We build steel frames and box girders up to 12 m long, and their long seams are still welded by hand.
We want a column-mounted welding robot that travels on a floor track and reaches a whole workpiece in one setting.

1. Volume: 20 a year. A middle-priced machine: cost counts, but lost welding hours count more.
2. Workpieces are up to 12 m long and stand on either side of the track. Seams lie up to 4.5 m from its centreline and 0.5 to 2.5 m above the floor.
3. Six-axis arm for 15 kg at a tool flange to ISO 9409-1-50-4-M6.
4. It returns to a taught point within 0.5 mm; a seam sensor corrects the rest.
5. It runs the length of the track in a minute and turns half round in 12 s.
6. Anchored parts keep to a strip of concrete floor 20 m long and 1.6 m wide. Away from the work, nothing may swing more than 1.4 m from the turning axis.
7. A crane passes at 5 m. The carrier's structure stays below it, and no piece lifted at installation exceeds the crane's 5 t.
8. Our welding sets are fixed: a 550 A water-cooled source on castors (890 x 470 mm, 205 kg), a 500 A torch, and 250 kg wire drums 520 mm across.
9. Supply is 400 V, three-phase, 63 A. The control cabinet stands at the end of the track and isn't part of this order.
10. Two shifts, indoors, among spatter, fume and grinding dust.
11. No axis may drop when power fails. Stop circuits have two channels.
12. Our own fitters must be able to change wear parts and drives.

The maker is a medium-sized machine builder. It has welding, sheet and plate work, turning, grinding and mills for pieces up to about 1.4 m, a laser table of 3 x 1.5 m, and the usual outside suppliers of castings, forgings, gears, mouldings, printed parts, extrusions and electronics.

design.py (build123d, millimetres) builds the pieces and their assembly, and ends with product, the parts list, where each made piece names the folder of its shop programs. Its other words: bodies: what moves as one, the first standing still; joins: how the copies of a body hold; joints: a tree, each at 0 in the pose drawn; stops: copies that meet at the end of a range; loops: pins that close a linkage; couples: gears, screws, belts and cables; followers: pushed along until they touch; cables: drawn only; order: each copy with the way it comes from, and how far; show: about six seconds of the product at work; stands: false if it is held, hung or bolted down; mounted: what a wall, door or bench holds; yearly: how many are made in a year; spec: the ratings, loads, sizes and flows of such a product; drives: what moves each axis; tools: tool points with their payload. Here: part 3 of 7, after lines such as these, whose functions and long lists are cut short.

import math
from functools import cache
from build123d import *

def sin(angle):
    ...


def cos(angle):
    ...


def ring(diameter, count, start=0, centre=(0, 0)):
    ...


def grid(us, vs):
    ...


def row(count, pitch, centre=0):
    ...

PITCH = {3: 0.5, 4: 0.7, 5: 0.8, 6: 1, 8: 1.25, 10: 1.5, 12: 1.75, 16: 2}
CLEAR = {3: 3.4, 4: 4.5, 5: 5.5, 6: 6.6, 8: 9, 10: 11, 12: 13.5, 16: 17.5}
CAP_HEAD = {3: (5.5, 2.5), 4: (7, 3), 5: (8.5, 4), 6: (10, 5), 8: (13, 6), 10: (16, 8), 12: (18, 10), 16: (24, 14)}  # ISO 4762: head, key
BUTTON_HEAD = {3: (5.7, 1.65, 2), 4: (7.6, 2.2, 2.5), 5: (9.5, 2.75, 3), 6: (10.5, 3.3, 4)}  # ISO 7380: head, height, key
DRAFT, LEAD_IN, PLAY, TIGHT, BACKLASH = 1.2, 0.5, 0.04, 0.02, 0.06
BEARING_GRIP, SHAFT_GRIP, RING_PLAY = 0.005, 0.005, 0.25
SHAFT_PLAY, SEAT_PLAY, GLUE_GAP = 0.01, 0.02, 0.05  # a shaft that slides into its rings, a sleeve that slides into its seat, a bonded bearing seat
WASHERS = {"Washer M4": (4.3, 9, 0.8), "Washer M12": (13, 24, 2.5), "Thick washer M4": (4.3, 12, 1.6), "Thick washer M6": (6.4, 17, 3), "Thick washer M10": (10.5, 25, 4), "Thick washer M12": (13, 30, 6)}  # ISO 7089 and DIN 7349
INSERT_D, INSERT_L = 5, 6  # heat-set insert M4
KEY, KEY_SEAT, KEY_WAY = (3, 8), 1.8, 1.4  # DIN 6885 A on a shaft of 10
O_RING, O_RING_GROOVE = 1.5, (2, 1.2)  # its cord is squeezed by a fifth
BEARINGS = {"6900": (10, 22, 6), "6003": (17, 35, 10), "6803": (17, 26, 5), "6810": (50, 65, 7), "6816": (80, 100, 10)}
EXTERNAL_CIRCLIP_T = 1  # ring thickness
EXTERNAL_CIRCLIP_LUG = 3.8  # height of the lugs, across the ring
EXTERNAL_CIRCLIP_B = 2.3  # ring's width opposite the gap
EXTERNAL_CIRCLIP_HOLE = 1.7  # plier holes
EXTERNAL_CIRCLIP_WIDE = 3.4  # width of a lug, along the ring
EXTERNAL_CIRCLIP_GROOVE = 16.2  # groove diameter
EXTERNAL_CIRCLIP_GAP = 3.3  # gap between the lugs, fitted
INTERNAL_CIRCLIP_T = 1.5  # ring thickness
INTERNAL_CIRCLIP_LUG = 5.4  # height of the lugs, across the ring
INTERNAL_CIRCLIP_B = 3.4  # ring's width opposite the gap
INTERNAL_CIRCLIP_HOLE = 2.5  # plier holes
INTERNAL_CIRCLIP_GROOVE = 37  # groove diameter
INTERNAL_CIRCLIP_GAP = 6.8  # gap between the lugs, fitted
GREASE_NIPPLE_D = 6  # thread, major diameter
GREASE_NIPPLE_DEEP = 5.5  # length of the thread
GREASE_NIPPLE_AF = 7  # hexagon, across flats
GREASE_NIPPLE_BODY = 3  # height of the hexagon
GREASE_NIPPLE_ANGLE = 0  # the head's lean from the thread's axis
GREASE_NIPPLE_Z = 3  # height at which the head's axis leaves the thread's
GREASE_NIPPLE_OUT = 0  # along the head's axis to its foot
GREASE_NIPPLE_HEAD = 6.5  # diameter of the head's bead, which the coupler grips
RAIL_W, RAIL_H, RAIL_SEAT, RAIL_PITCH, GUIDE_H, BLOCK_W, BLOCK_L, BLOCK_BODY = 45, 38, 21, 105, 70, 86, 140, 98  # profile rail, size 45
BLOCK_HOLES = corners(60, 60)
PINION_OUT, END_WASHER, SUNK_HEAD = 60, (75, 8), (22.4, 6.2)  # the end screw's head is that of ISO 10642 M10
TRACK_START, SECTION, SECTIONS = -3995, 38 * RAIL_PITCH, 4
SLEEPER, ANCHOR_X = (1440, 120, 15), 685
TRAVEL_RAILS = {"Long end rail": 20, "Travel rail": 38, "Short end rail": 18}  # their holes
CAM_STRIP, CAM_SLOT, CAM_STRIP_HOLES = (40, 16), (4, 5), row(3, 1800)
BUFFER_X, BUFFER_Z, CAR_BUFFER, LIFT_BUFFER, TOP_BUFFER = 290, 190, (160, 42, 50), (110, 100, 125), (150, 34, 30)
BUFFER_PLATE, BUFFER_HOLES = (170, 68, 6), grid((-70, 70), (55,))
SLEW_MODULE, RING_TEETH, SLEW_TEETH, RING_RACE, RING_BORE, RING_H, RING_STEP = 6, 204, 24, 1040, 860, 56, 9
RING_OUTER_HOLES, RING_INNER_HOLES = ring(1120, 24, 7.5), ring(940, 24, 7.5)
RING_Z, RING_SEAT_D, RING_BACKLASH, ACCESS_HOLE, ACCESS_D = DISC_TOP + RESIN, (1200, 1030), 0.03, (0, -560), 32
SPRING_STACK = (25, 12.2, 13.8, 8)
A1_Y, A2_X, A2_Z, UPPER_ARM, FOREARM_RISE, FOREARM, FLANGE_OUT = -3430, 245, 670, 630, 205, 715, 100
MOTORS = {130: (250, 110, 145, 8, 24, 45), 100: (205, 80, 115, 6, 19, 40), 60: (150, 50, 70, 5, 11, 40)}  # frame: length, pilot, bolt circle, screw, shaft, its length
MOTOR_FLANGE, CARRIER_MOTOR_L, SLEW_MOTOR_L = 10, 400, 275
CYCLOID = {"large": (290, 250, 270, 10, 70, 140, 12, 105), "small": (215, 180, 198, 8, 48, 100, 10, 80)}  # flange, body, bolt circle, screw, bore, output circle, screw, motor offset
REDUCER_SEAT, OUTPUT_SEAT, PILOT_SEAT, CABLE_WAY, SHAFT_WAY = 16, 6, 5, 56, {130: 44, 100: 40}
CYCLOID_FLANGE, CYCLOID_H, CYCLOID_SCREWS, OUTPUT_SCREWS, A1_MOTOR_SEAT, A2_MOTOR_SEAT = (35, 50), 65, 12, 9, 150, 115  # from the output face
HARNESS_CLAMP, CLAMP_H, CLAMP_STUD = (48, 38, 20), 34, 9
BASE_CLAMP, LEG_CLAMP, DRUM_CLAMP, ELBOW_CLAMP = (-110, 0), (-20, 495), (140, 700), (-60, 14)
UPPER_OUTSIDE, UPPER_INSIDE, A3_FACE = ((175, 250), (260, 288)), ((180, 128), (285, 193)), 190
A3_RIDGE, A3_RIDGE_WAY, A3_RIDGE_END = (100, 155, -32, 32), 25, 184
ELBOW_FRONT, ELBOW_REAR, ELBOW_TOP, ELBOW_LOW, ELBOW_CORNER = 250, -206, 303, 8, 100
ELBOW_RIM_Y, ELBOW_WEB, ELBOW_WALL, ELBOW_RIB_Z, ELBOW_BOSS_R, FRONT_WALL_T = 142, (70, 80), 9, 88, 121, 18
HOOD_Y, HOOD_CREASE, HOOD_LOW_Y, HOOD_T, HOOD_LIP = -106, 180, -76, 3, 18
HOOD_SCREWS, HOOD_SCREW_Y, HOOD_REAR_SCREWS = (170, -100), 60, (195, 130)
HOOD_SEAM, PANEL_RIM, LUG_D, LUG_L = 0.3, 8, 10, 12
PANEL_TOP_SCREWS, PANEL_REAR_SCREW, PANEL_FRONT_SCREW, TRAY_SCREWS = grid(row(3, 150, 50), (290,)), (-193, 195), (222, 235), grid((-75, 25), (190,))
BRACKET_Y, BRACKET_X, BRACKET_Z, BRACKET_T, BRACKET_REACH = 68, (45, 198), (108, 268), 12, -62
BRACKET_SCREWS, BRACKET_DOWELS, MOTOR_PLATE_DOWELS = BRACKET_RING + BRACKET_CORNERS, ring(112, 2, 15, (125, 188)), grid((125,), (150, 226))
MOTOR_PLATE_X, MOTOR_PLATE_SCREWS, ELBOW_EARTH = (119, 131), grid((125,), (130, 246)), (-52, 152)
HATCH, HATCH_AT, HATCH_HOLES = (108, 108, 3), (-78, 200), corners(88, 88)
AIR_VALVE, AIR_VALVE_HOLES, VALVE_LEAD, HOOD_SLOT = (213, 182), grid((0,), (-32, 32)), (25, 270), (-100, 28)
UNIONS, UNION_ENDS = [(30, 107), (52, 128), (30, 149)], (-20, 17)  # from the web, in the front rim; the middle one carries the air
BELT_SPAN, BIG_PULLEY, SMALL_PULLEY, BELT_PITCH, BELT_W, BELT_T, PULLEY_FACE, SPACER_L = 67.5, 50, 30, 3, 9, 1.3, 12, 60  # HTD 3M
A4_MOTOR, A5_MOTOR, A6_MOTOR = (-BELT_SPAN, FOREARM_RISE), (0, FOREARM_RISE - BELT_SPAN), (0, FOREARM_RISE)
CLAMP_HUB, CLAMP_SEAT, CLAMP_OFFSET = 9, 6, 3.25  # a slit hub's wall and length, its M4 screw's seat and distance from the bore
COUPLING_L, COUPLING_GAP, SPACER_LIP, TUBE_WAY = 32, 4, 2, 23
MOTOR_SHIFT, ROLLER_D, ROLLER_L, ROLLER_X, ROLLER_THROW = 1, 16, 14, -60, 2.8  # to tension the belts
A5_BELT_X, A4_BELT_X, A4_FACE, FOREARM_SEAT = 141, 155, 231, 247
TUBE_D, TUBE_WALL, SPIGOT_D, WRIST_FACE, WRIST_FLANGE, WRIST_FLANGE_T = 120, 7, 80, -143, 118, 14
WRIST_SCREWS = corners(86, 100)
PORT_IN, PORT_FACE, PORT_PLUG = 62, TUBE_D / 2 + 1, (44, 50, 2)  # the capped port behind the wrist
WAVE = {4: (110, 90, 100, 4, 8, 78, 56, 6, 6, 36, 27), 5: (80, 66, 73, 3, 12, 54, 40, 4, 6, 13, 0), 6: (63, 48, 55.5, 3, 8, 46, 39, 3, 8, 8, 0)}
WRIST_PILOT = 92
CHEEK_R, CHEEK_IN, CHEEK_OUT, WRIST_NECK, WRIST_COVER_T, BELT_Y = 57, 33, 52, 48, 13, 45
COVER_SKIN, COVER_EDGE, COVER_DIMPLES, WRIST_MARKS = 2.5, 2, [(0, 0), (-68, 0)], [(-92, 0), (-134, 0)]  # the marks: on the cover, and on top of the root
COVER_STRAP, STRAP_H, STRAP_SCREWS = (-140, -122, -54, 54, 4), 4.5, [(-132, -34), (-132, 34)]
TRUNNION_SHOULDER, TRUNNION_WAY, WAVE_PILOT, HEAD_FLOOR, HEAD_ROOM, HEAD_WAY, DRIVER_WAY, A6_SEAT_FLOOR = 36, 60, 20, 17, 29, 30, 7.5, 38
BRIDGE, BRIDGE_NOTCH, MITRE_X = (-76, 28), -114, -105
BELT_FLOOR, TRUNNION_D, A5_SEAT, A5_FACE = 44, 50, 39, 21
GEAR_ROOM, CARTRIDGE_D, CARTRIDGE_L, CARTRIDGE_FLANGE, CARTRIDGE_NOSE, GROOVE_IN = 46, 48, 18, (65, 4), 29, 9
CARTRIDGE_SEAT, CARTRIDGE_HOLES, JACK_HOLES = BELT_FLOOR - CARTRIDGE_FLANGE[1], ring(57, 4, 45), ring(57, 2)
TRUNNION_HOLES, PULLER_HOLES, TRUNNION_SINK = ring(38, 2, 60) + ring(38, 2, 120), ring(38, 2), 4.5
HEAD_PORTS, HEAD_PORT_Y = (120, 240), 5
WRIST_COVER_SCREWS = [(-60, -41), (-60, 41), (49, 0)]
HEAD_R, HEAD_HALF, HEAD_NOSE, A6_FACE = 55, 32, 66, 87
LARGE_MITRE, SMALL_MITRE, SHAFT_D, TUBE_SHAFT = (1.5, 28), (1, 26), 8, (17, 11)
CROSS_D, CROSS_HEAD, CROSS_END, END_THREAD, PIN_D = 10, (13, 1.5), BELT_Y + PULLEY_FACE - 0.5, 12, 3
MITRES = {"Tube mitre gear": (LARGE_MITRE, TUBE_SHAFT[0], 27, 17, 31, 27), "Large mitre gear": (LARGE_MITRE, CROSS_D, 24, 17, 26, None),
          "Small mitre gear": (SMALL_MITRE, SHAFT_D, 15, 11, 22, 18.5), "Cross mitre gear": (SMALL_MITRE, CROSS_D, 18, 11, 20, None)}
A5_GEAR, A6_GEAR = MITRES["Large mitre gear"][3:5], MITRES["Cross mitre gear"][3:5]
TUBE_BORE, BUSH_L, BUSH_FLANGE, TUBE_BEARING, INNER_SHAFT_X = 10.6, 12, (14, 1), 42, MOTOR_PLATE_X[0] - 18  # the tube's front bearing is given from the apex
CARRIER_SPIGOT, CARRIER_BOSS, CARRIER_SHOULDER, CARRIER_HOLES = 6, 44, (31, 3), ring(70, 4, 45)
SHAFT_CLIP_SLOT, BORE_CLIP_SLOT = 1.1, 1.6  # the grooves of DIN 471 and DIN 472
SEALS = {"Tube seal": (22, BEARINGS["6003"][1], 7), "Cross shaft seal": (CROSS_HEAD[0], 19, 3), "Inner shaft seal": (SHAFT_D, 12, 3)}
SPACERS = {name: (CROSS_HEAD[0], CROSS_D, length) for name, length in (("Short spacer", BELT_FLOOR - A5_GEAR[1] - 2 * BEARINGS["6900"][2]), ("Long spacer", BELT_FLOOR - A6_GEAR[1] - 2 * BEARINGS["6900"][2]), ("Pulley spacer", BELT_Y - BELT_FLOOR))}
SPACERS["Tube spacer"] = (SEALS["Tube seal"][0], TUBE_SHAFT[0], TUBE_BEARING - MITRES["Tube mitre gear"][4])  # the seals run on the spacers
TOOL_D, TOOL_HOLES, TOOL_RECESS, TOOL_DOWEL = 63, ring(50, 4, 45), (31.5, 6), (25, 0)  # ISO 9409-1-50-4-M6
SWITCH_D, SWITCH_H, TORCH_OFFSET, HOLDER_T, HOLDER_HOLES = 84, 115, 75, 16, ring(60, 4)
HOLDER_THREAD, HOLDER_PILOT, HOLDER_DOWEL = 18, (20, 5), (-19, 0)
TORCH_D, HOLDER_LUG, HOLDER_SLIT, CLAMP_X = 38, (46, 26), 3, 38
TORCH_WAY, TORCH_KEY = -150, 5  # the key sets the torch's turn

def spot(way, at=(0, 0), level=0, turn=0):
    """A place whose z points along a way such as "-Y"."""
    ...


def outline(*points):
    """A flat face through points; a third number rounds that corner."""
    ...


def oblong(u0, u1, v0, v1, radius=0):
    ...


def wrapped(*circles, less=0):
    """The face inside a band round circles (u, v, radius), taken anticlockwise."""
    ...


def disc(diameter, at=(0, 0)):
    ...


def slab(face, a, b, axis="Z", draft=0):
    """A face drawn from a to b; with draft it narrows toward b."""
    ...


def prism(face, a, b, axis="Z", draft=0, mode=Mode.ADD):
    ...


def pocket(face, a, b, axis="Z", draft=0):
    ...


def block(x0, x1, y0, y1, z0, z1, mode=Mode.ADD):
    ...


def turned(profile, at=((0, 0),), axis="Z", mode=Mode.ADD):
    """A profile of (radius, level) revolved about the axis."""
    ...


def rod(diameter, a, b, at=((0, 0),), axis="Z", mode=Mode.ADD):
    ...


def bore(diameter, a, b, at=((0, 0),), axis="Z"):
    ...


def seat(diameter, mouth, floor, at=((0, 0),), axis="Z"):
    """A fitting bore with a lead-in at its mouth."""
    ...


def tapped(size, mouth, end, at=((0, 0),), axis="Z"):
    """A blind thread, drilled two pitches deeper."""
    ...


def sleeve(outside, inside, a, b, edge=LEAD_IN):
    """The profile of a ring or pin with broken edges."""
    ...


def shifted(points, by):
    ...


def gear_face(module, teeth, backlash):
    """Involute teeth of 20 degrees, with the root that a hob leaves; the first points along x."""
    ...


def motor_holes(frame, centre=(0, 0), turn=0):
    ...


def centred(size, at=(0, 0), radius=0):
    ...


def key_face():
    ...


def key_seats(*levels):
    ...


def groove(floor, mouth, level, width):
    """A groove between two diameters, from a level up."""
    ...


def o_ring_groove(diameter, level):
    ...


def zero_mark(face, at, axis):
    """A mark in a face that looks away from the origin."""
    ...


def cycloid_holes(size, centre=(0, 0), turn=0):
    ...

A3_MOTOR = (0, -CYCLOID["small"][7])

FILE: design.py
A3_SEAT, A3_MOTOR_Y, A3_PAD_D = A3_FACE - CYCLOID_FLANGE[1], BRACKET_Y, 140
FRONT_WALL_X = ELBOW_FRONT - FRONT_WALL_T
UNIONS_AT = [Pos(ELBOW_FRONT, ELBOW_WEB[0], 0) * Rot(0, 0, DRAFT) * spot("+X", at) for at in UNIONS]
PANEL_SEAT, TRAY_SEAT, HOOD_EDGE = HOOD_Y + HOOD_T, ELBOW_REAR + HOOD_T, PANEL_RIM + HOOD_SEAM
PANEL_SCREWS = PANEL_TOP_SCREWS + [PANEL_REAR_SCREW, PANEL_FRONT_SCREW]


def hood_side(less=0):
    return outline((ELBOW_REAR + less, ELBOW_RIB_Z + less, 14 - less / 2), (ELBOW_FRONT, ELBOW_RIB_Z + less), (ELBOW_FRONT, ELBOW_TOP - less), (ELBOW_REAR + less, ELBOW_TOP - less, ELBOW_CORNER - less))


def hood_end(less=0, root=ELBOW_WEB[0]):
    return outline((root, ELBOW_TOP - less), (HOOD_Y + less, ELBOW_TOP - less, 8 - less), (HOOD_Y + less, HOOD_CREASE + less / 5), (HOOD_LOW_Y + less * 0.7, ELBOW_RIB_Z + less, 8 - less), (root, ELBOW_RIB_Z + less))


def elbow_pockets():
    """The rear, the front and the low pocket between rim and ribs."""
    w, rib = ELBOW_WALL + 1, ELBOW_WALL / 2
    return [outline((ELBOW_REAR + w, ELBOW_LOW + w, 60), (-rib, ELBOW_LOW + w), (-rib, ELBOW_TOP - w, 8), (ELBOW_REAR + w, ELBOW_TOP - w, ELBOW_CORNER - w)),
            oblong(rib, ELBOW_FRONT - w, ELBOW_RIB_Z + rib, ELBOW_TOP - w, 8),
            outline((rib, ELBOW_LOW + w), (ELBOW_FRONT - w, ELBOW_LOW + w, 50), (ELBOW_FRONT - w, ELBOW_RIB_Z - rib, 8), (rib, ELBOW_RIB_Z - rib))]


def front_wall():
    """The hood's end; its lower edge has draft, and its upper edge is milled."""
    web, fall = ELBOW_WEB[0], math.tan(math.radians(DRAFT))
    return outline((web, ELBOW_TOP + 1 + (web - HOOD_Y) * fall), (HOOD_Y, ELBOW_TOP + 1, 8), (HOOD_Y, HOOD_CREASE), (HOOD_LOW_Y, ELBOW_RIB_Z + (web - HOOD_LOW_Y) * fall, 8), (web, ELBOW_RIB_Z))


def elbow_casting():
    """The housing as its pattern leaves the sand, along y from the web."""
    web = ELBOW_WEB[0]
    side = outline((ELBOW_REAR, ELBOW_LOW, 70), (ELBOW_FRONT, ELBOW_LOW, 60), (ELBOW_FRONT, ELBOW_TOP, 4), (ELBOW_REAR, ELBOW_TOP, ELBOW_CORNER))
    lean = (web - HOOD_Y) * math.tan(math.radians(DRAFT))
    with BuildPart() as part:
        prism(side, web, ELBOW_RIM_Y, "Y", DRAFT)
        for face in elbow_pockets():
            pocket(face, ELBOW_RIM_Y, ELBOW_WEB[1], "Y", DRAFT)
        pocket(disc(84, HATCH_AT), ELBOW_WEB[1], web, "Y", DRAFT)
        prism(disc(2 * ELBOW_BOSS_R + 4), web, A3_FACE - 3, "Y", DRAFT)
        prism(Rot(0, 0, A3_RIDGE_WAY) * oblong(*A3_RIDGE), web, A3_RIDGE_END, "Y", DRAFT)
        prism(wrapped((0, 0, 60), (*A3_MOTOR, 74)), web, 120, "Y", DRAFT)
        lip = slab(hood_side(HOOD_T + 0.2) & oblong(ELBOW_REAR, FRONT_WALL_X + 5, 0, 400), web, web - HOOD_LIP, "Y", DRAFT)
        add(lip - slab(hood_side(HOOD_T + 13), web - HOOD_LIP, web, "Y", DRAFT))
        wedge = outline((FRONT_WALL_X, web), (FRONT_WALL_X + lean, HOOD_Y), (ELBOW_FRONT - lean, HOOD_Y), (ELBOW_FRONT, web))
        add(slab(wedge, 0, 400) & slab(front_wall(), 0, 400, "X"))
    return part.part


def bracket_pad(more=0):
    return oblong(BRACKET_X[0] - more, 204 + more, BRACKET_Z[0] - more, BRACKET_Z[1] + more, 8 + more)


def make_elbow_housing():
    flange, body, _, screw, cable, *_ = CYCLOID["small"]
    web, floor = ELBOW_WEB
    axis = [(0, FOREARM_RISE)]
    with BuildPart() as part:
        add(elbow_casting())
        block(FRONT_WALL_X, ELBOW_FRONT, HOOD_Y, web, ELBOW_TOP, ELBOW_TOP + 10, Mode.SUBTRACT)
        prism(bracket_pad(), web, BRACKET_Y, "Y")
        rod(A3_PAD_D, web, A3_MOTOR_Y, [A3_MOTOR], "Y")
        bore(flange + 4, A3_SEAT, A3_FACE, axis="Y")
        seat(body, A3_SEAT, A3_SEAT - REDUCER_SEAT, axis="Y")
        tapped(screw, A3_SEAT, A3_SEAT - 18, cycloid_holes("small"), "Y")
        bore(cable, A3_MOTOR_Y, A3_SEAT, axis="Y")
        bore(SHAFT_WAY[100], A3_MOTOR_Y, A3_SEAT, [A3_MOTOR], "Y")
        seat(MOTORS[100][1], A3_MOTOR_Y, A3_MOTOR_Y + PILOT_SEAT, [A3_MOTOR], "Y")
        tapped(6, A3_MOTOR_Y, A3_MOTOR_Y + 14, motor_holes(100, A3_MOTOR), "Y")
        bore(CLEAR[6], BRACKET_Y, floor, BRACKET_SCREWS + MOTOR_PLATE_SCREWS, "Y")
        bore(5, BRACKET_Y, floor, BRACKET_DOWELS, "Y")
        bore(4, web, floor, shifted(HATCH_HOLES, HATCH_AT), "Y")
        bore(20, web, floor, [(-135, 50)], "Y")
        tapped(6, web, web + CLAMP_STUD + 1, [ELBOW_CLAMP], "Y")
        bore(16, web, floor, [VALVE_LEAD], "Y")  # the air valve's lead and tube
        bore(4, BRACKET_Y, floor, shifted(AIR_VALVE_HOLES, AIR_VALVE), "Y")
        bore(TUBE_D + 6, FOREARM_SEAT, ELBOW_FRONT, axis, "X")
        seat(BEARINGS["6816"][1] + GLUE_GAP, FOREARM_SEAT, FOREARM_SEAT - 10, axis, "X")
        bore(SPIGOT_D + 15, FRONT_WALL_X - 1, FOREARM_SEAT, axis, "X")
        bore(4, ELBOW_TOP - 20, ELBOW_TOP, grid(HOOD_SCREWS, (HOOD_SCREW_Y,)))
        bore(4, ELBOW_REAR, ELBOW_REAR + 20, grid((HOOD_SCREW_Y,), HOOD_REAR_SCREWS), "X")
        with Locations(*UNIONS_AT):
            bore(12, -ELBOW_WALL - 2, 1)
        zero_mark(ELBOW_BOSS_R, (0, 170), "Z")
        zero_mark(ELBOW_FRONT - 1.5, (0, FOREARM_RISE + 72), "X")
    return part.part


def hood_shell():
    """The wall that hood, tray and side panel share."""
    web = ELBOW_WEB[0]
    with BuildPart() as part:
        add(slab(hood_side(), HOOD_Y, web - HOOD_SEAM, "Y") & slab(hood_end(), ELBOW_REAR, FRONT_WALL_X - HOOD_SEAM, "X"))
        add(slab(hood_side(HOOD_T), HOOD_Y, web, "Y") & slab(hood_end(HOOD_T), ELBOW_REAR, ELBOW_FRONT, "X"), mode=Mode.SUBTRACT)
    return part.part


def panel_side(depth):
    """What lies within a depth of the side panel's outside."""
    return outline((HOOD_Y - 1, ELBOW_TOP + 1), (HOOD_Y - 1, ELBOW_RIB_Z), (HOOD_LOW_Y + depth, ELBOW_RIB_Z), (HOOD_Y + depth, HOOD_CREASE), (HOOD_Y + depth, ELBOW_TOP + 1))


def insert_bosses(points, face, axis):
    rod(LUG_D, face, face + LUG_L, points, axis)
    bore(INSERT_D, face, face + INSERT_L + 3, points, axis)

def make_hood():
    """The top, and the rear down to the crease."""
    r, near, far, (rear_x, rear_z) = LUG_D / 2, HOOD_Y + HOOD_EDGE, PANEL_SEAT + LUG_L, PANEL_REAR_SCREW
    with BuildPart() as part:
        add(hood_shell())
        pocket(panel_side(HOOD_EDGE), ELBOW_REAR, ELBOW_FRONT, "X")
        pocket(oblong(ELBOW_REAR, ELBOW_FRONT, HOOD_Y, ELBOW_WEB[0]), ELBOW_RIB_Z, HOOD_CREASE + HOOD_SEAM)
        for x, z in PANEL_TOP_SCREWS:
            block(x - r + 1, x + r - 1, near, far, z, ELBOW_TOP)
        block(ELBOW_REAR, rear_x, near, far, rear_z - r + 1, rear_z + r - 1)
        insert_bosses(PANEL_SCREWS[:-1], PANEL_SEAT, "Y")
        bore(CLEAR[4], ELBOW_TOP - HOOD_T, ELBOW_TOP, grid(HOOD_SCREWS, (HOOD_SCREW_Y,)))
        bore(CLEAR[4], ELBOW_REAR, TRAY_SEAT, TRAY_SCREWS + [(HOOD_SCREW_Y, HOOD_REAR_SCREWS[0])], "X")
    return part.part


def make_hood_tray():
    """The floor, the rear up to the crease, and a post for the side panel's front screw."""
    r, (post_x, post_z) = LUG_D / 2, PANEL_FRONT_SCREW
    with BuildPart() as part:
        add(hood_shell())
        pocket(oblong(ELBOW_REAR, ELBOW_FRONT, HOOD_Y, ELBOW_WEB[0]), HOOD_CREASE, ELBOW_TOP)
        prism(panel_side(HOOD_T + LUG_L) & oblong(HOOD_Y, 0, ELBOW_RIB_Z, post_z), post_x - r + 1, post_x + r - 1, "X")
        pocket(panel_side(HOOD_EDGE), ELBOW_REAR, ELBOW_FRONT, "X")
        insert_bosses([PANEL_FRONT_SCREW], PANEL_SEAT, "Y")
        for y, z in TRAY_SCREWS:
            prism(outline((TRAY_SEAT, z), (TRAY_SEAT, z - 35), (TRAY_SEAT + LUG_L, z - 15), (TRAY_SEAT + LUG_L, z)), y - r + 1, y + r - 1, "Y")
        insert_bosses(TRAY_SCREWS, TRAY_SEAT, "X")
        pocket(oblong(HOOD_SLOT[0] - 32, HOOD_SLOT[0] + 32, HOOD_SLOT[1] - 26, ELBOW_WEB[0] + 20, 15), ELBOW_RIB_Z - 1, ELBOW_RIB_Z + 6)  # the harness comes in here
        bore(CLEAR[4], ELBOW_REAR, TRAY_SEAT, [(HOOD_SCREW_Y, HOOD_REAR_SCREWS[1])], "X")
    return part.part


def make_hood_panel():
    with BuildPart() as part:
        add(hood_shell())
        prism(panel_side(PANEL_RIM), ELBOW_REAR, ELBOW_FRONT, "X", mode=Mode.INTERSECT)
        bore(CLEAR[4], HOOD_Y, PANEL_SEAT, PANEL_SCREWS, "Y")
    return part.part


def make_hatch():
    l, w, t = HATCH
    with BuildPart() as part:
        prism(oblong(-l / 2, l / 2, -w / 2, w / 2, 10), 0, t)
        bore(CLEAR[4], 0, t, HATCH_HOLES)
    return part.part


def wave_holes(axis, centre=(0, 0)):
    return ring(WAVE[axis][2], WAVE[axis][4], 15 if axis == 5 else 22.5, centre)


def wave_output_holes(axis, centre=(0, 0)):
    return ring(WAVE[axis][6], WAVE[axis][8], 22.5 if axis == 6 else 30, centre)


def bracket_section(stock=0):
    """The foot is a little thicker, for the motor plate's seat."""
    (x0, x1), y, t = BRACKET_X, BRACKET_Y, BRACKET_T
    return [(x0, y + stock), (x0, y - t - 1), (x1 - t, y - t - 1), (x1 - t, BRACKET_REACH), (x1 + stock, BRACKET_REACH), (x1 + stock, y + stock)]


def make_wrist_drive_bracket():
    """An angle, dowelled to the elbow's web, that carries the A4 reducer and the motor plate on milled faces."""
    x1, y, t = BRACKET_X[1], BRACKET_Y, BRACKET_T
    with BuildPart() as part:
        prism(outline(*bracket_section()), *BRACKET_Z)
        block(MOTOR_PLATE_X[0] - 1, MOTOR_PLATE_X[1] + 1, 0, y - t, *BRACKET_Z, Mode.SUBTRACT)
        seat(WAVE[4][1], x1, x1 - t, [A6_MOTOR], "X")
        bore(WAVE[4][3], x1 - t, x1, wave_holes(4, A6_MOTOR), "X")
        bore(6, y - t - 1, y, [p for p in BRACKET_SCREWS if p[0] < x1 - t], "Y")
        tapped(6, y, y - 15, [p for p in BRACKET_SCREWS if p[0] > x1 - t], "Y")
        bore(CLEAR[6], y - t, y, MOTOR_PLATE_SCREWS, "Y")
        bore(5, y - t - 1, y, BRACKET_DOWELS + MOTOR_PLATE_DOWELS, "Y")
    return part.part


def motor_plate_face():
    y = BRACKET_Y - BRACKET_T
    return outline((y, 104), (y, 258), (-100, 258, 10), (-100, 170, 10), (-40, 104, 10))


def make_motor_plate():
    (x0, x1), y = MOTOR_PLATE_X, BRACKET_Y - BRACKET_T
    with BuildPart() as part:
        prism(motor_plate_face(), x0, x1, "X")
        seat(MOTORS[60][1] + 2 * MOTOR_SHIFT, x0, x1, [A4_MOTOR, A5_MOTOR], "X")  # these two motors slide on M4 screws, to tension their belts
        bore(TUBE_WAY, x0, x1, [A6_MOTOR], "X")
        seat(BEARINGS["6803"][1] - BEARING_GRIP, x0, x0 + 5, [A6_MOTOR], "X")
        bore(4, x0, x1, motor_holes(60, A4_MOTOR) + motor_holes(60, A5_MOTOR), "X")
        bore(5, x0, x1, motor_holes(60, A6_MOTOR), "X")
        bore(6, x0, x1, [ELBOW_EARTH], "X")
        tapped(6, y, y - 16, MOTOR_PLATE_SCREWS, "Y")
        bore(5, y, y - 16, MOTOR_PLATE_DOWELS, "Y")
    return part.part


def make_motor_spacer():
    """Its lip shuts the tube shaft's rear bearing into the motor plate."""
    with BuildPart() as part:
        block(-30, 30, -30, 30, 0, SPACER_L)
        seat(MOTORS[60][1], SPACER_L, SPACER_LIP)
        bore(TUBE_WAY, 0, SPACER_LIP)
        bore(6, 0, SPACER_L, motor_holes(60))
        bore(10, 0, 30, [(SHAFT_D / 2 + CLAMP_OFFSET, COUPLING_GAP + CLAMP_HUB / 2)], "Y")  # reaches the coupling's screw
    return part.part


# ================================================================ arm: forearm and wrist
FOREARM_END = FOREARM + WRIST_FACE
FOREARM_FLOOR = FOREARM_SEAT + 14
PORT = (FOREARM_END - PORT_IN, 0)


def forearm_outside(stock=0):
    """The forearm as its pattern leaves the sand, along y; its axis is x."""
    half = WRIST_FLANGE / 2
    with BuildPart() as part:
        turned([(0, FOREARM_SEAT + 2), (TUBE_D / 2, FOREARM_SEAT + 2), (TUBE_D / 2, FOREARM_END - 60), (TUBE_D / 2 - 6, FOREARM_END - 30), (TUBE_D / 2 - 6, FOREARM_END - 5), (0, FOREARM_END - 5)], axis="X")
        for way in (-1, 1):
            prism(oblong(FOREARM_END - WRIST_FLANGE_T, FOREARM_END + 3, -half, half), 0, way * half, "Y", DRAFT)
        prism(disc(PORT_PLUG[1] + 6, PORT), 40, PORT_FACE + stock, "Y", 3)
        for way in (-1, 1):
            prism(oblong(FOREARM_END - 150, FOREARM_END - 50, 40, TUBE_D / 2 + 2), 0, way * 28, "Y", 3)  # pad for the rating plate
    return part.part


def forearm_room(out=0):
    r, way = TUBE_D / 2 - TUBE_WALL, WAVE[4][10] / 2
    with BuildPart() as part:
        turned([(0, A4_FACE - out), (way, A4_FACE - out), (way, FOREARM_FLOOR), (r, FOREARM_FLOOR, 8), (r, FOREARM_END - 62), (r - 10, FOREARM_END - 30), (r - 10, FOREARM_END + out), (0, FOREARM_END + out)], axis="X")
    return part.part


def make_forearm():
    spigot = (SPIGOT_D + TIGHT) / 2
    with BuildPart() as part:
        add(forearm_outside())
        pocket(oblong(-70, 70, -70, 70), FOREARM_END, FOREARM_END + 5, "X")
        turned([(0, A4_FACE), (spigot - LEAD_IN, A4_FACE), (spigot, A4_FACE + LEAD_IN), (spigot, FOREARM_SEAT), (SPIGOT_D / 2 + 3, FOREARM_SEAT), (SPIGOT_D / 2 + 3, FOREARM_SEAT + 3), (0, FOREARM_SEAT + 3)], axis="X")
        add(forearm_room(), mode=Mode.SUBTRACT)
        seat(WRIST_PILOT, FOREARM_END, FOREARM_END - 9, axis="X")
        seat(WAVE[4][10] + 11, A4_FACE, A4_FACE + 4, axis="X")
        bore(CLEAR[6], A4_FACE, FOREARM_FLOOR, wave_output_holes(4), "X")
        bore(CLEAR[6], FOREARM_END - WRIST_FLANGE_T, FOREARM_END, WRIST_SCREWS, "X")
        bore(PORT_PLUG[0], 0, PORT_FACE, [PORT], "Y")
        zero_mark(TUBE_D / 2, (FOREARM_SEAT + 25, 0), "Z")
    return part.part


def wrist_side(start=WRIST_FACE):
    half = WRIST_FLANGE / 2
    with BuildSketch() as side:
        add(outline((start, -half), (-124, -half, 4), (-108, -WRIST_NECK, 12), (0, -WRIST_NECK), (0, WRIST_NECK), (-108, WRIST_NECK, 12), (-124, half, 4), (start, half)))
        Circle(CHEEK_R)
        fillet([v for v in side.vertices() if abs(abs(v.Y) - WRIST_NECK) < 0.01 and -40 < v.X < -20], 30)
    return side.face()


def belt_room():
    return wrapped((0, 0, 42), (MITRE_X, 0, 26))


def fork_gap(start):
    return oblong(start, CHEEK_R + 15, -CHEEK_IN, CHEEK_IN, 11)


def pulley_radius(teeth):
    return teeth * BELT_PITCH / (2 * math.pi) - 0.38


ROLLER = (ROLLER_X, pulley_radius(SMALL_PULLEY) + BELT_T + ROLLER_D / 2)  # on the belt's back, at the start of its throw


def make_wrist_body():
    mitre = [(MITRE_X, 0)]
    with BuildPart() as part:
        prism(wrist_side(), -CHEEK_OUT, CHEEK_OUT, "Y")
        pocket(fork_gap(BRIDGE[0]), -70, 70)
        for way in (-1, 1):
            pocket(fork_gap(BRIDGE_NOTCH), way * BRIDGE[1], way * 70)
            pocket(belt_room(), way * BELT_FLOOR, way * CHEEK_OUT, "Y")
            bore(CARTRIDGE_FLANGE[0] + 1, way * CARTRIDGE_SEAT, way * CHEEK_OUT, mitre, "Y")
            seat(CARTRIDGE_D, way * CARTRIDGE_SEAT, way * (BELT_FLOOR - CARTRIDGE_L - 0.5), mitre, "Y")
            tapped(4, way * CARTRIDGE_SEAT, way * (CARTRIDGE_SEAT - 9.5), shifted(CARTRIDGE_HOLES, mitre[0]), "Y")
            tapped(4, way * CHEEK_OUT, way * (CHEEK_OUT - 9), WRIST_COVER_SCREWS + STRAP_SCREWS, "Y")
            tapped(4, way * BELT_FLOOR, way * (BELT_FLOOR - 7), shifted([ROLLER], (0, -ROLLER_THROW)), "Y")
        bore(GEAR_ROOM, -CHEEK_OUT, CHEEK_OUT, mitre, "Y")
        bore(GEAR_ROOM, WRIST_FACE, MITRE_X, axis="X")
        bore(6, -BRIDGE[1], BRIDGE[1], mitre)  # the grease's inlet and outlet
        seat(CARTRIDGE_D, WRIST_FACE, WRIST_FACE + CARRIER_SPIGOT + 0.5, axis="X")
        tapped(4, WRIST_FACE, WRIST_FACE + 9.5, CARRIER_HOLES, "X")
        tapped(6, WRIST_FACE, WRIST_FACE + 12, WRIST_SCREWS, "X")
        bore(WAVE[5][0] + 1, A5_SEAT, CHEEK_OUT, axis="Y")
        seat(WAVE[5][1], A5_SEAT, CHEEK_IN, axis="Y")
        bore(3, CHEEK_IN, A5_SEAT, wave_holes(5), "Y")
        seat(BEARINGS["6810"][1] + GLUE_GAP, -BELT_FLOOR, -TRUNNION_SHOULDER, axis="Y")
        bore(TRUNNION_WAY, -CHEEK_OUT, -CHEEK_IN, axis="Y")
        zero_mark(CHEEK_R, (CHEEK_IN + 4, 0), "X")
        zero_mark(WRIST_FLANGE / 2, WRIST_MARKS[1], "Z")
    return part.part


def make_wrist_cover():
    """The same on both cheeks; it lies on z = 0."""
    with BuildPart() as part:
        prism(wrist_side(), 0, WRIST_COVER_T)
        fillet(part.edges().group_by(Axis.Z)[-1], COVER_EDGE)
        prism(oblong(*COVER_STRAP), WRIST_COVER_T, WRIST_COVER_T + STRAP_H)
        pocket(belt_room(), 0, WRIST_COVER_T - COVER_SKIN)
        bore(CLEAR[4], 0, WRIST_COVER_T + STRAP_H, WRIST_COVER_SCREWS + STRAP_SCREWS)
        bore(8, WRIST_COVER_T - 4.5, WRIST_COVER_T, WRIST_COVER_SCREWS)
        bore(12, WRIST_COVER_T - 1, WRIST_COVER_T, COVER_DIMPLES)
        bore(3, WRIST_COVER_T - 1, WRIST_COVER_T, WRIST_MARKS[:1])
    return part.part


def head_side():
    with BuildSketch() as side:
        Circle(HEAD_R)
        add(oblong(0, HEAD_NOSE, -HEAD_HALF, HEAD_HALF))
        fillet([v for v in side.vertices() if 40 < v.X < 50], 11)
    return side.face()


def head_port(angle):
    return Rot(0, -angle, 0) * spot("+X", (HEAD_PORT_Y, 0), HEAD_R)


def make_wrist_head():
    with BuildPart() as part:
        prism(head_side(), -HEAD_HALF, HEAD_HALF, "Y")
        bore(WAVE[5][1] + 2, A5_FACE, HEAD_HALF, axis="Y")
        seat(WAVE_PILOT, A5_FACE, HEAD_FLOOR, axis="Y")
        bore(CLEAR[4], HEAD_FLOOR, A5_FACE, wave_output_holes(5), "Y")
        seat(TRUNNION_D, -HEAD_HALF, -A6_GEAR[1], axis="Y")
        bore(HEAD_ROOM, -HEAD_HALF, HEAD_FLOOR, axis="Y")
        bore(DRIVER_WAY, -HEAD_HALF, HEAD_FLOOR, wave_output_holes(5), "Y")
        tapped(4, -A6_GEAR[1], 12 - A6_GEAR[1], TRUNNION_HOLES, "Y")
        with Locations(*map(head_port, HEAD_PORTS)):
            bore(6, -8, 1)
            bore(6 - PITCH[6], -HEAD_R, 0)
        seat(WAVE[6][1], HEAD_NOSE, A6_SEAT_FLOOR, axis="X")
        bore(HEAD_WAY, 0, HEAD_NOSE, axis="X")
        tapped(3, HEAD_NOSE, HEAD_NOSE - 9, wave_holes(6), "X")
        for axis in "YZ":
            zero_mark(HEAD_HALF, (HEAD_NOSE - 4, 0), axis)
    return part.part


def bearing_seats(length):
    """The bore of a sleeve, from its top down: a 6900 bearing at each end, and the seal's seat between them."""
    _, outside, width = BEARINGS["6900"]
    r, land = (outside - BEARING_GRIP) / 2, SEALS["Cross shaft seal"][1] / 2
    return [(r + 0.3, length), (r, length - 0.3), (r, length - width), (land, length - width), (land, width), (r, width), (r, 0.3), (r + 0.3, 0)]


def cartridge_profile(gear):
    """From its flange inward, as far as its gear's hub."""
    (flange, t), r, length = CARTRIDGE_FLANGE, (CARTRIDGE_D - SEAT_PLAY) / 2, BELT_FLOOR - gear[1]
    nose = [(CARTRIDGE_NOSE / 2, CARTRIDGE_L), (CARTRIDGE_NOSE / 2, length)] if length > CARTRIDGE_L else []
    return sleeve(flange, 0, 0, t)[:2] + [(flange / 2, t), (r, t)] + sleeve(2 * r, 0, 0, CARTRIDGE_L)[2:4] + nose + bearing_seats(length)


def cartridge(gear):
    with BuildPart() as part:
        turned(cartridge_profile(gear))
        o_ring_groove(CARTRIDGE_D, CARTRIDGE_L - GROOVE_IN)
        bore(CLEAR[4], 0, CARTRIDGE_FLANGE[1], CARTRIDGE_HOLES)
        bore(4, 0, CARTRIDGE_FLANGE[1], JACK_HOLES)
    return part.part


def make_bearing_cartridge():
    return cartridge(A5_GEAR)


def make_long_cartridge():
    return cartridge(A6_GEAR)


TRUNNION_L = BELT_FLOOR - A6_GEAR[1]


def trunnion_profile():
    return sleeve(TRUNNION_D - SEAT_PLAY, 0, 0, TRUNNION_L)[:4] + bearing_seats(TRUNNION_L)


def make_trunnion():
    """It slides through its 6810 bearing into the head."""
    with BuildPart() as part:
        turned(trunnion_profile())
        o_ring_groove(TRUNNION_D, TRUNNION_L - GROOVE_IN)
        bore(CLEAR[4], 0, TRUNNION_L, TRUNNION_HOLES)
        bore(DRIVER_WAY, 0, TRUNNION_SINK, TRUNNION_HOLES)
        tapped(4, 0, 8, PULLER_HOLES)
    return part.part


CARRIER_T, CARRIER_GROOVE = 8, (CARRIER_SPIGOT - O_RING_GROOVE[0]) / 2
CARRIER_CLIP = MITRE_X - WRIST_FACE - TUBE_BEARING
CARRIER_FLOOR = CARRIER_CLIP - BEARINGS["6003"][2]


def carrier_profile():
    r, pilot, hold = (CARTRIDGE_D - SEAT_PLAY) / 2, (WRIST_PILOT - PLAY) / 2, (BEARINGS["6003"][1] - BEARING_GRIP) / 2
    way, back, boss = CARRIER_SHOULDER[0] / 2, CARRIER_FLOOR - CARRIER_SHOULDER[1], CARRIER_BOSS / 2
    outside = [(boss - LEAD_IN, back), (boss, back + LEAD_IN), (boss, -CARRIER_T), (pilot - LEAD_IN, -CARRIER_T), (pilot, LEAD_IN - CARRIER_T), (pilot, 0), (r, 0)]
    return outside + sleeve(2 * r, 2 * hold, 0, CARRIER_SPIGOT)[2:6] + [(hold, CARRIER_FLOOR), (way, CARRIER_FLOOR), (way, back)]


def make_shaft_carrier():
    """Holds the tube shaft's front bearing between a shoulder and a circlip, seals the gear room, and centres the wrist on the forearm."""
    with BuildPart() as part:
        turned(carrier_profile())
        o_ring_groove(CARTRIDGE_D, CARRIER_GROOVE)
        groove(INTERNAL_CIRCLIP_GROOVE, CARRIER_SHOULDER[0], CARRIER_CLIP, BORE_CLIP_SLOT)
        bore(CLEAR[4], -CARRIER_T, 0, CARRIER_HOLES)
    return part.part


def cross_keys(gear):
    return sum(gear) / 2, BELT_Y + PULLEY_FACE / 2


def cross_shaft_profile(gear, stock=0):
    (head, t), front = CROSS_HEAD, gear[0]
    return [(0, front - t), *sleeve(head, 0, front - t, front)[:2], (head / 2, front), ((CROSS_D - SHAFT_PLAY + stock) / 2, front), *sleeve(CROSS_D - SHAFT_PLAY + stock, 0, front, CROSS_END, LEAD_IN + stock / 2)[2:5]]


def keyed_shaft(gear):
    """Its end screw draws pulley, spacers, inner rings and gear against its head. At A5's peak its keys bear 70 MPa."""
    with BuildPart() as part:
        turned(cross_shaft_profile(gear))
        key_seats(*cross_keys(gear))
        tapped(4, CROSS_END, CROSS_END - END_THREAD)
    return part.part


def make_cross_shaft():
    return keyed_shaft(A6_GEAR)


def make_short_cross_shaft():
    return keyed_shaft(A5_GEAR)


APEX_X, TUBE_PIN, (INNER_TIP, INNER_HUB, INNER_PIN) = FOREARM + MITRE_X, MITRES["Tube mitre gear"][5], MITRES["Small mitre gear"][3:]
TUBE_SHAFT_X = (MOTOR_PLATE_X[0], APEX_X - INNER_HUB - BUSH_FLANGE[1])
TUBE_L, INNER_L = TUBE_SHAFT_X[1] - TUBE_SHAFT_X[0], APEX_X - INNER_TIP - INNER_SHAFT_X
TUBE_CLIP = APEX_X - TUBE_BEARING - BEARINGS["6003"][2] - TUBE_SHAFT_X[0]


def make_tube_shaft():
    """Its front bearing lies between a circlip and the pinned gear's spacer, and so sets the mesh; it slides in the rear one as the forearm warms."""
    _, seal, width = SEALS["Inner shaft seal"]
    with BuildPart() as part:
        turned(sleeve(TUBE_SHAFT[0] - SHAFT_PLAY, 0, 0, TUBE_L))
        turned(sleeve(TUBE_SHAFT[0] + SHAFT_GRIP, 0, TUBE_CLIP - LEAD_IN, TUBE_L))
        groove(EXTERNAL_CIRCLIP_GROOVE, TUBE_SHAFT[0] + 1, TUBE_CLIP - SHAFT_CLIP_SLOT, SHAFT_CLIP_SLOT)
        bore(TUBE_BORE, 0, TUBE_L)
        seat(TUBE_SHAFT[1], TUBE_L, TUBE_L - BUSH_L - 0.5)
        seat(seal, 0, width + 0.5)
        bore(PIN_D, -TUBE_SHAFT[0], TUBE_SHAFT[0], [(0, APEX_X - TUBE_PIN - TUBE_SHAFT_X[0])], "X")
    return part.part


def make_inner_shaft():
    with BuildPart() as part:
        turned(sleeve(SHAFT_D - SHAFT_PLAY, 0, 0, INNER_L))
        bore(PIN_D, -SHAFT_D, SHAFT_D, [(0, APEX_X - INNER_PIN - INNER_SHAFT_X)], "X")
    return part.part


def tool_flange_profile():
    t, (recess, depth) = FLANGE_OUT - A6_FACE, TOOL_RECESS
    edge = sleeve(TOOL_D, WAVE_PILOT, 0, t)
    return edge[:4] + [(recess / 2 + LEAD_IN, t), (recess / 2, t - LEAD_IN), (recess / 2, t - depth), (WAVE_PILOT / 2, t - depth)] + edge[6:]


def make_tool_flange():
    t = FLANGE_OUT - A6_FACE
    with BuildPart() as part:
        turned(tool_flange_profile())
        bore(6, 0, t, [*TOOL_HOLES, TOOL_DOWEL])
        bore(CLEAR[3], 0, t, wave_output_holes(6))
        bore(6, t - 4, t, wave_output_holes(6))
        zero_mark(TOOL_D / 2, (0, t / 2), "Y")
    return part.part


def holder_face():
    reach, width = HOLDER_LUG
    with BuildSketch() as plan:
        add([wrapped((0, 0, SWITCH_D / 2 - 6), (TORCH_OFFSET, 0, 30)), oblong(TORCH_OFFSET, TORCH_OFFSET + reach, -width / 2, width / 2)])
        fillet([v for v in plan.vertices() if abs(abs(v.Y) - width / 2) < 0.01 and v.X < TORCH_OFFSET + reach - 1], 5.5)
    return plan.face()


def torch_key(play=0):
    """The key on the torch's side, or its way."""
    r = (TORCH_KEY - play) / 2
    return wrapped((TORCH_D / 2 - 4, 0, r), (TORCH_D / 2, 0, r))


def make_torch_holder():
    """A slit clamp: its screw draws the eye shut round the torch, whose key and nut bring it back to the same place."""
    reach, width = HOLDER_LUG
    with BuildPart() as part:
        prism(holder_face(), 0, HOLDER_T)
        seat(TORCH_D, HOLDER_T, 0, [(TORCH_OFFSET, 0)])
        block(TORCH_OFFSET, TORCH_OFFSET + reach, -HOLDER_SLIT / 2, HOLDER_SLIT / 2, 0, HOLDER_T, Mode.SUBTRACT)
        pocket(Pos(TORCH_OFFSET, 0) * Rot(0, 0, TORCH_WAY) * torch_key(), HOLDER_T, HOLDER_T / 2)
        bore(CLEAR[6], 0, HOLDER_T, HOLDER_HOLES)
        seat(HOLDER_PILOT[0], 0, HOLDER_PILOT[1] + 1)
        bore(6, 0, HOLDER_T, [HOLDER_DOWEL])
        bore(CLEAR[6], 0, width / 2, [(TORCH_OFFSET + CLAMP_X, HOLDER_T / 2)], "Y")
        bore(6, -width / 2, 0, [(TORCH_OFFSET + CLAMP_X, HOLDER_T / 2)], "Y")
    return part.part


# ================================================================ bought: fasteners, guides, bearings
def hex_socket(key, top, depth):
    pocket(outline(*ring(key / cos(30), 6)), top - depth, top)


def make_cap_screw(size, length):
    head, key = CAP_HEAD[size]
    with BuildPart() as part:
        turned([(0, -length), (0.42 * size, -length), (size / 2, 0.08 * size - length), (size / 2, 0), (head / 2, 0), (head / 2, 0.9 * size), (head / 2 - 0.1 * size, size), (0, size)])
        hex_socket(key, size, 0.55 * size)
    return part.part


def make_button_screw(size, length):
    head, height, key = BUTTON_HEAD[size]
    with BuildPart() as part:
        turned([(0, -length), (size / 2, -length), (size / 2, 0), (head / 2, 0), (head / 2, 0.15 * height), (0.38 * head, 0.7 * height), (0.65 * key, height), (0, height)])
        hex_socket(key, height, 0.7 * height)
    return part.part


def make_countersunk_screw(size, length):
    head, height = SUNK_HEAD
    with BuildPart() as part:
        turned([(0, -length), (0.4 * size, -length), (size / 2, 0.1 * size - length), (size / 2, -height), (head / 2, 0), (0, 0)])
        hex_socket(0.6 * size, 0, 0.44 * size)
    return part.part


def make_set_screw(size, length):
    with BuildPart() as part:
        turned([(0, -length), (0.3 * size, -length), (size / 2, 0.2 * size - length), (size / 2, 0), (0, 0)])
        hex_socket(size / 2, 0, 0.45 * size)
    return part.part


def make_dowel(diameter, length):
    with BuildPart() as part:
        turned(sleeve(diameter, 0, 0, length, diameter / 10))
    return part.part


def make_washer(name):
    hole, outside, t = WASHERS[name]
    with BuildPart() as part:
        rod(outside, 0, t)
        bore(hole, 0, t)
    return part.part


def make_insert():
    with BuildPart() as part:
        rod(INSERT_D, -INSERT_L, 0)
        bore(4, -INSERT_L, 0)
    return part.part


def make_key():
    with BuildPart() as part:
        prism(key_face(), 0, KEY[0])
    return part.part


def make_external_circlip_ring():
    inner = EXTERNAL_CIRCLIP_GROOVE / 2  # it sits on the groove's floor
    across = EXTERNAL_CIRCLIP_GAP / 2 + EXTERNAL_CIRCLIP_WIDE / 2  # from the middle to a plier hole
    with BuildPart() as ring:
        with BuildSketch() as flat:
            with Locations((0, 0.2 * EXTERNAL_CIRCLIP_B)):
                Circle(inner + 0.8 * EXTERNAL_CIRCLIP_B)  # off centre: the ring thins towards its lugs
            with Locations((-across, -0.6 * inner), (across, -0.6 * inner)):
                Rectangle(EXTERNAL_CIRCLIP_WIDE, inner + EXTERNAL_CIRCLIP_LUG, align=(Align.CENTER, Align.MAX))
            Circle(inner + EXTERNAL_CIRCLIP_LUG, mode=Mode.INTERSECT)
            Circle(inner, mode=Mode.SUBTRACT)
            Rectangle(EXTERNAL_CIRCLIP_GAP, inner + 2 * EXTERNAL_CIRCLIP_LUG, align=(Align.CENTER, Align.MAX), mode=Mode.SUBTRACT)
            fillet(flat.vertices(), 0.15 * EXTERNAL_CIRCLIP_B)
            down = math.sqrt((inner + EXTERNAL_CIRCLIP_LUG - EXTERNAL_CIRCLIP_HOLE) ** 2 - across**2)
            with Locations((-across, -down), (across, -down)):
                Circle(EXTERNAL_CIRCLIP_HOLE / 2, mode=Mode.SUBTRACT)  # for the pliers
        extrude(amount=EXTERNAL_CIRCLIP_T)
    return ring.part


def make_internal_circlip_ring():
    outer = INTERNAL_CIRCLIP_GROOVE / 2  # it presses on the groove's floor
    reach, across = outer - INTERNAL_CIRCLIP_LUG + INTERNAL_CIRCLIP_HOLE, INTERNAL_CIRCLIP_GAP / 2 + INTERNAL_CIRCLIP_HOLE  # a plier hole from the middle of the ring, and of the gap
    turn = math.asin(across / reach)
    with BuildPart() as ring:
        with BuildSketch() as flat:
            Circle(outer + INTERNAL_CIRCLIP_B)
            with Locations((0, -0.2 * INTERNAL_CIRCLIP_B)):
                Circle(outer - 0.8 * INTERNAL_CIRCLIP_B, mode=Mode.SUBTRACT)  # off centre: the ring thins towards its lugs
            with Locations(Location((0, 0, 0), (0, 0, math.degrees(turn)))):
                with Locations((-INTERNAL_CIRCLIP_GAP / 4, -outer)):
                    Rectangle(2 * INTERNAL_CIRCLIP_HOLE + INTERNAL_CIRCLIP_GAP / 2, 2 * INTERNAL_CIRCLIP_LUG)
            mirror(about=Plane.YZ)
            Circle(outer, mode=Mode.INTERSECT)
            Rectangle(INTERNAL_CIRCLIP_GAP, 2 * outer, align=(Align.CENTER, Align.MAX), mode=Mode.SUBTRACT)
            fillet(flat.vertices(), 0.2 * INTERNAL_CIRCLIP_B)
            with Locations(*[(side * across, -reach * math.cos(turn)) for side in (-1, 1)]):
                Circle(INTERNAL_CIRCLIP_HOLE / 2, mode=Mode.SUBTRACT)  # for the pliers
        extrude(amount=INTERNAL_CIRCLIP_T)
    return ring.part


def make_o_ring(seat_d):
    """Drawn free."""
    with BuildPart() as part:
        Torus((seat_d - O_RING) / 2, O_RING / 2)
    return part.part


def make_shaft_seal(name):
    """Its open side looks up, to the grease."""
    shaft, outside, w = SEALS[name]
    r, rim, h = shaft / 2, outside / 2 + 0.05, (outside - shaft) / 2
    with BuildPart() as part:
        turned([(r + h / 4, 0), (rim, 0), (rim, w), (rim - h / 4, w), (rim - h / 4, 0.3 * w), (r + 0.4 * h, 0.3 * w), (r + 0.4 * h, 0.95 * w), (r + h / 4, 0.95 * w), (r - 0.1, 0.7 * w), (r + h / 4, 0.3 * w)])
    return part.part


def make_grease_nipple_nipple():
    lean = math.radians(GREASE_NIPPLE_ANGLE)
    along = (math.sin(lean), 0, math.cos(lean))
    with BuildPart() as nipple:
        Cylinder(GREASE_NIPPLE_D / 2, GREASE_NIPPLE_DEEP, align=(Align.CENTER, Align.CENTER, Align.MAX))
        chamfer(nipple.edges().group_by(Axis.Z)[0], 0.6)
        with BuildSketch():
            RegularPolygon(GREASE_NIPPLE_AF / 2, 6, major_radius=False, rotation=30)  # a flat faces +x
        extrude(amount=GREASE_NIPPLE_BODY)
        with BuildSketch(Plane(origin=(0, 0, GREASE_NIPPLE_Z), x_dir=(along[2], 0, -along[0]), z_dir=(0, -1, 0))):  # half the head
            f = GREASE_NIPPLE_OUT
            Polygon((0, 0), (3, 0), (3, f), (2.45, f + 1.4), (2.45, f + 2.8), (GREASE_NIPPLE_HEAD / 2, f + 3.8), (GREASE_NIPPLE_HEAD / 2, f + 4.9), (1.6, f + 7.5), (0, f + 7.5), align=None)
        revolve(axis=Axis((0, 0, GREASE_NIPPLE_Z), along))
        with Locations(Plane(origin=(0, 0, GREASE_NIPPLE_Z), x_dir=(along[2], 0, -along[0]), z_dir=along).offset(GREASE_NIPPLE_OUT + 7.5)):
            Cylinder(1, 1, mode=Mode.SUBTRACT)
            with Locations((0, 0, -0.9)):
                Sphere(0.9)  # the ball that closes it
        with Locations((0, 0, -GREASE_NIPPLE_DEEP)):
            Cylinder(1.25, GREASE_NIPPLE_DEEP + GREASE_NIPPLE_Z, align=(Align.CENTER, Align.CENTER, Align.MIN), mode=Mode.SUBTRACT)
    return nipple.part


def make_lock_nut():
    with BuildPart() as part:
        prism(outline(*ring(15, 6)), 0, 6.8)
        rod(12, 6.8, 9.2)
        bore(8, 0, 9.2)
    return part.part


def make_earth_screw():
    with BuildPart() as part:
        rod(6, -6, 0)
        rod(14, 0, 3)
        prism(outline(*ring(11.5, 6)), 3, 7)
    return part.part


def make_anchor_stud():
    with BuildPart() as part:  # its length in the concrete is left off
        rod(16, 0, 190)
        rod(40, SLEEPER[2], SLEEPER[2] + 4)
        prism(outline(*ring(27.7, 6)), SLEEPER[2] + 4, SLEEPER[2] + 19)
    return part.part

def rail_section(play=0):
    w, waist, h = RAIL_W / 2 + play, RAIL_W / 2 - 6 + play, RAIL_H
    half = [(w, 0), (w, 0.45 * h), (waist, 0.58 * h), (waist, 0.68 * h), (w, 0.8 * h), (w, h - 2 + play), (w - 2, h + play)]
    return outline(*half, *[(-u, v) for u, v in half[::-1]])


def make_rail(length, count):
    holes = grid((0,), row(count, RAIL_PITCH))
    with BuildPart() as part:
        prism(rail_section(), -length / 2, length / 2, "Y")
        bore(14, 0, RAIL_H, holes)
        bore(20, RAIL_SEAT, RAIL_H, holes)
    return part.part


def make_travel_rail(name):
    return make_rail(TRAVEL_RAILS[name] * RAIL_PITCH, TRAVEL_RAILS[name])


def make_guide_block():
    with BuildPart() as part:
        prism(centred((BLOCK_W, BLOCK_BODY)), 10, GUIDE_H)
        block(2 - BLOCK_W / 2, BLOCK_W / 2 - 2, -BLOCK_L / 2, BLOCK_L / 2, 10, GUIDE_H - 3)
        pocket(rail_section(0.15), -BLOCK_L, BLOCK_L, "Y")
        bore(10, GUIDE_H - 18, GUIDE_H, BLOCK_HOLES)
    return part.part


def make_buffer(width, depth, height):
    with BuildPart() as part:
        prism(centred((width, depth), radius=5), 0, height)
        chamfer(part.edges().group_by(Axis.Z)[-1], 3)
        rod(12, -20, 0)
    return part.part


def make_carriage_buffer():
    w, h, length = CAR_BUFFER
    with BuildPart() as part:
        prism(oblong(-w / 2, w / 2, 0, h, 6), BUFFER_PLATE[2], length)
        chamfer(part.edges().group_by(Axis.Z)[-1], 3)
    return part.part


def make_buffer_plate():
    w, h, t = BUFFER_PLATE
    with BuildPart() as part:
        prism(oblong(-w / 2, w / 2, 0, h, 4), 0, t)
        bore(CLEAR[12], 0, t, BUFFER_HOLES)
    return part.part


def make_spring_stack():
    outside, inside, length, count = SPRING_STACK
    r, pair = outside / 2, 2 * length / count
    gaps = [p for z in row(count // 2 - 1, pair, length / 2) for p in ((r, z - 0.25), (inside / 2 + 1, z), (r, z + 0.25))]
    with BuildPart() as part:  # its discs are drawn as one, squeezed
        turned([(inside / 2, 0), (r, 0), *gaps, (r, length), (inside / 2, length)])
    return part.part


def make_cam_strip():
    w, h = CAM_STRIP
    with BuildPart() as part:
        block(-w / 2, w / 2, 1 - SECTION / 2, SECTION / 2 - 1, 0, h)
        for x in row(4, 9):
            block(x - CAM_SLOT[0] / 2, x + CAM_SLOT[0] / 2, -SECTION / 2, SECTION / 2, h - CAM_SLOT[1], h, Mode.SUBTRACT)
        bore(CLEAR[6], 0, h, grid((0,), CAM_STRIP_HOLES))
        bore(11, h - 7, h, grid((0,), CAM_STRIP_HOLES))
        bore(4, 2, h, STRIP_DOG_HOLES)
    return part.part


def make_ring_outer():
    r = RING_RACE / 2
    with BuildPart() as part:
        prism(gear_face(SLEW_MODULE, RING_TEETH, RING_BACKLASH * SLEW_MODULE), 0, RING_H)
        turned([(0, 0), (r, 0), (r, 20), (r + 12, 32), (r, 44), (r, RING_H), (0, RING_H)], mode=Mode.SUBTRACT)
        bore(CLEAR[16], 0, RING_H, RING_OUTER_HOLES)
        bore(26, RING_H - 16, RING_H, RING_OUTER_HOLES)
    return part.part


def make_ring_inner():
    r, top = RING_RACE / 2 - 0.1, RING_H + RING_STEP
    with BuildPart() as part:
        turned([(RING_BORE / 2, RING_STEP), (r, RING_STEP), (r, 20), (r + 12, 32), (r, 44), (r, top), (RING_BORE / 2, top)])
        bore(CLEAR[16], 0, top, RING_INNER_HOLES)
    return part.part


def make_bearing_ring(number, outer):
    d, big, w = BEARINGS[number]
    race, rib = (d + big) / 4 - (big - d) / 12 + 0.04 * outer, (big - d) / 10
    with BuildPart() as part:
        turned([((big if outer else d) / 2, 0), (race, 0), (race, w / 4), (race + rib, w / 2), (race, 3 * w / 4), (race, w), ((big if outer else d) / 2, w)])
    return part.part


def make_ring(outside, inside, length):
    with BuildPart() as part:
        turned(sleeve(outside, inside, 0, length, 0.2))
    return part.part


def make_spacer(name):
    outside, shaft, length = SPACERS[name]
    return make_ring(outside, shaft + SEAT_PLAY, length)


def make_tube_bush():
    """Its flange takes the thrust of the inner shaft's gear."""
    with BuildPart() as part:
        rod(BUSH_FLANGE[0], -BUSH_FLANGE[1], 0)
        turned(sleeve(TUBE_SHAFT[1] + 2 * TIGHT, 0, -BUSH_FLANGE[1], BUSH_L, 0.2))
        bore(SHAFT_D + 2 * PLAY, -BUSH_FLANGE[1], BUSH_L)
    return part.part


def make_v_ring():
    """Drawn free: it is stretched over the reducer's flange, bears on the turret, and its lip runs on the cam ring."""
    r, stretch, squeeze, lip = CYCLOID["large"][0] / 2, 3.5, 1.5, 1.8
    with BuildPart() as part:
        turned([(r - stretch, 0), (r + 8, 0), (r + 15, -lip), (r + 18, -lip), (r + 18, 0), (r + 26, 0), (r + 29, 3), (r + 29, 9), (r + 24, 12 + squeeze), (r - stretch, 12 + squeeze)])
    return part.part


# ================================================================ bought: motors and gearing
def shaft_key(diameter, a, b, play=0, mode=Mode.ADD):
    prism(oblong(0, 0.62 * diameter + play, -diameter / 6 - play, diameter / 6 + play), a, b, mode=mode)


def make_motor(frame, length):
    """An AC servo's case with its stator, brake and resolver; the flange lies on z = 0."""
    _, pilot, circle, screw, shaft, _ = MOTORS[frame]
    h, cap = frame / 2, 0.1 * length
    notch = circle / 2 * cos(45) - CAP_HEAD[screw][0] / 2 - 1
    waist = outline(*[(u * cos(a) - v * sin(a), u * sin(a) + v * cos(a)) for a in (0, 90, 180, 270) for u, v in [(h, -notch + 2), (h, notch - 2), (notch + 2, notch - 2), (notch - 2, notch + 2)]])
    with BuildPart() as part:
        prism(oblong(-h, h, -h, h, 0.07 * frame), -MOTOR_FLANGE, 0)
        prism(waist, cap - length, -MOTOR_FLANGE)
        turned(sleeve(0.68 * frame, 0, -length, cap - length + 3, 2))
        turned(sleeve(pilot - PLAY, 0, -1, 3))
        pocket(oblong(-frame, frame, -frame, frame) - oblong(1 - h, h - 1, 1 - h, h - 1), -0.66 * length, 2 - 0.66 * length)  # joint between stator and brake
        block(-0.26 * frame, 0.26 * frame, h - 2, h + 22, cap - length + 4, cap - length + 38)  # power and resolver sockets
        bore(CLEAR[screw], -MOTOR_FLANGE, 0, motor_holes(frame))
        bore(shaft + 0.1, cap - length, 3)
        bore(0.5 * frame + 1, -0.58 * length, -0.12 * length)
        bore(0.6 * frame + 1, -0.76 * length, -0.72 * length)
    return part.part


def make_rotor(frame, length):
    *_, shaft, out = MOTORS[frame]
    with BuildPart() as part:
        turned(sleeve(shaft, 0, 0.1 * length - length + 2, out))
        rod(0.5 * frame, 0.2 - 0.58 * length, -0.2 - 0.12 * length)  # magnets
        rod(0.6 * frame, 0.2 - 0.76 * length, -0.2 - 0.72 * length)  # brake disc
        if frame > 60:
            shaft_key(shaft, 8, out - 3)
    return part.part


def make_input_sleeve(frame, reach, neck, gear, width):
    """A reducer's input, keyed on the motor's shaft; it lies in the motor's coordinates and ends in its first pinion."""
    *_, shaft, out = MOTORS[frame]
    with BuildPart() as part:
        turned([(0, 6), (0.75 * shaft, 6), (0.75 * shaft, out + 4), (neck / 2, out + 4), (neck / 2, reach - width), (gear / 2, reach - width), (gear / 2, reach), (0, reach)])
        bore(shaft, 6, out + 1)
        shaft_key(shaft, 6, out + 1, 0.02, Mode.SUBTRACT)
    return part.part


def motor_seat(frame, on):
    """Cuts the pilot, the threads and the input's room of a gearbox."""
    _, pilot, _, screw, shaft, out = MOTORS[frame]
    with Locations(on):
        bore(pilot, 0, 4)
        bore(1.5 * shaft + 0.1, 0, out + 4.2)
        bore(screw, 0, 2.5 * screw, motor_holes(frame))
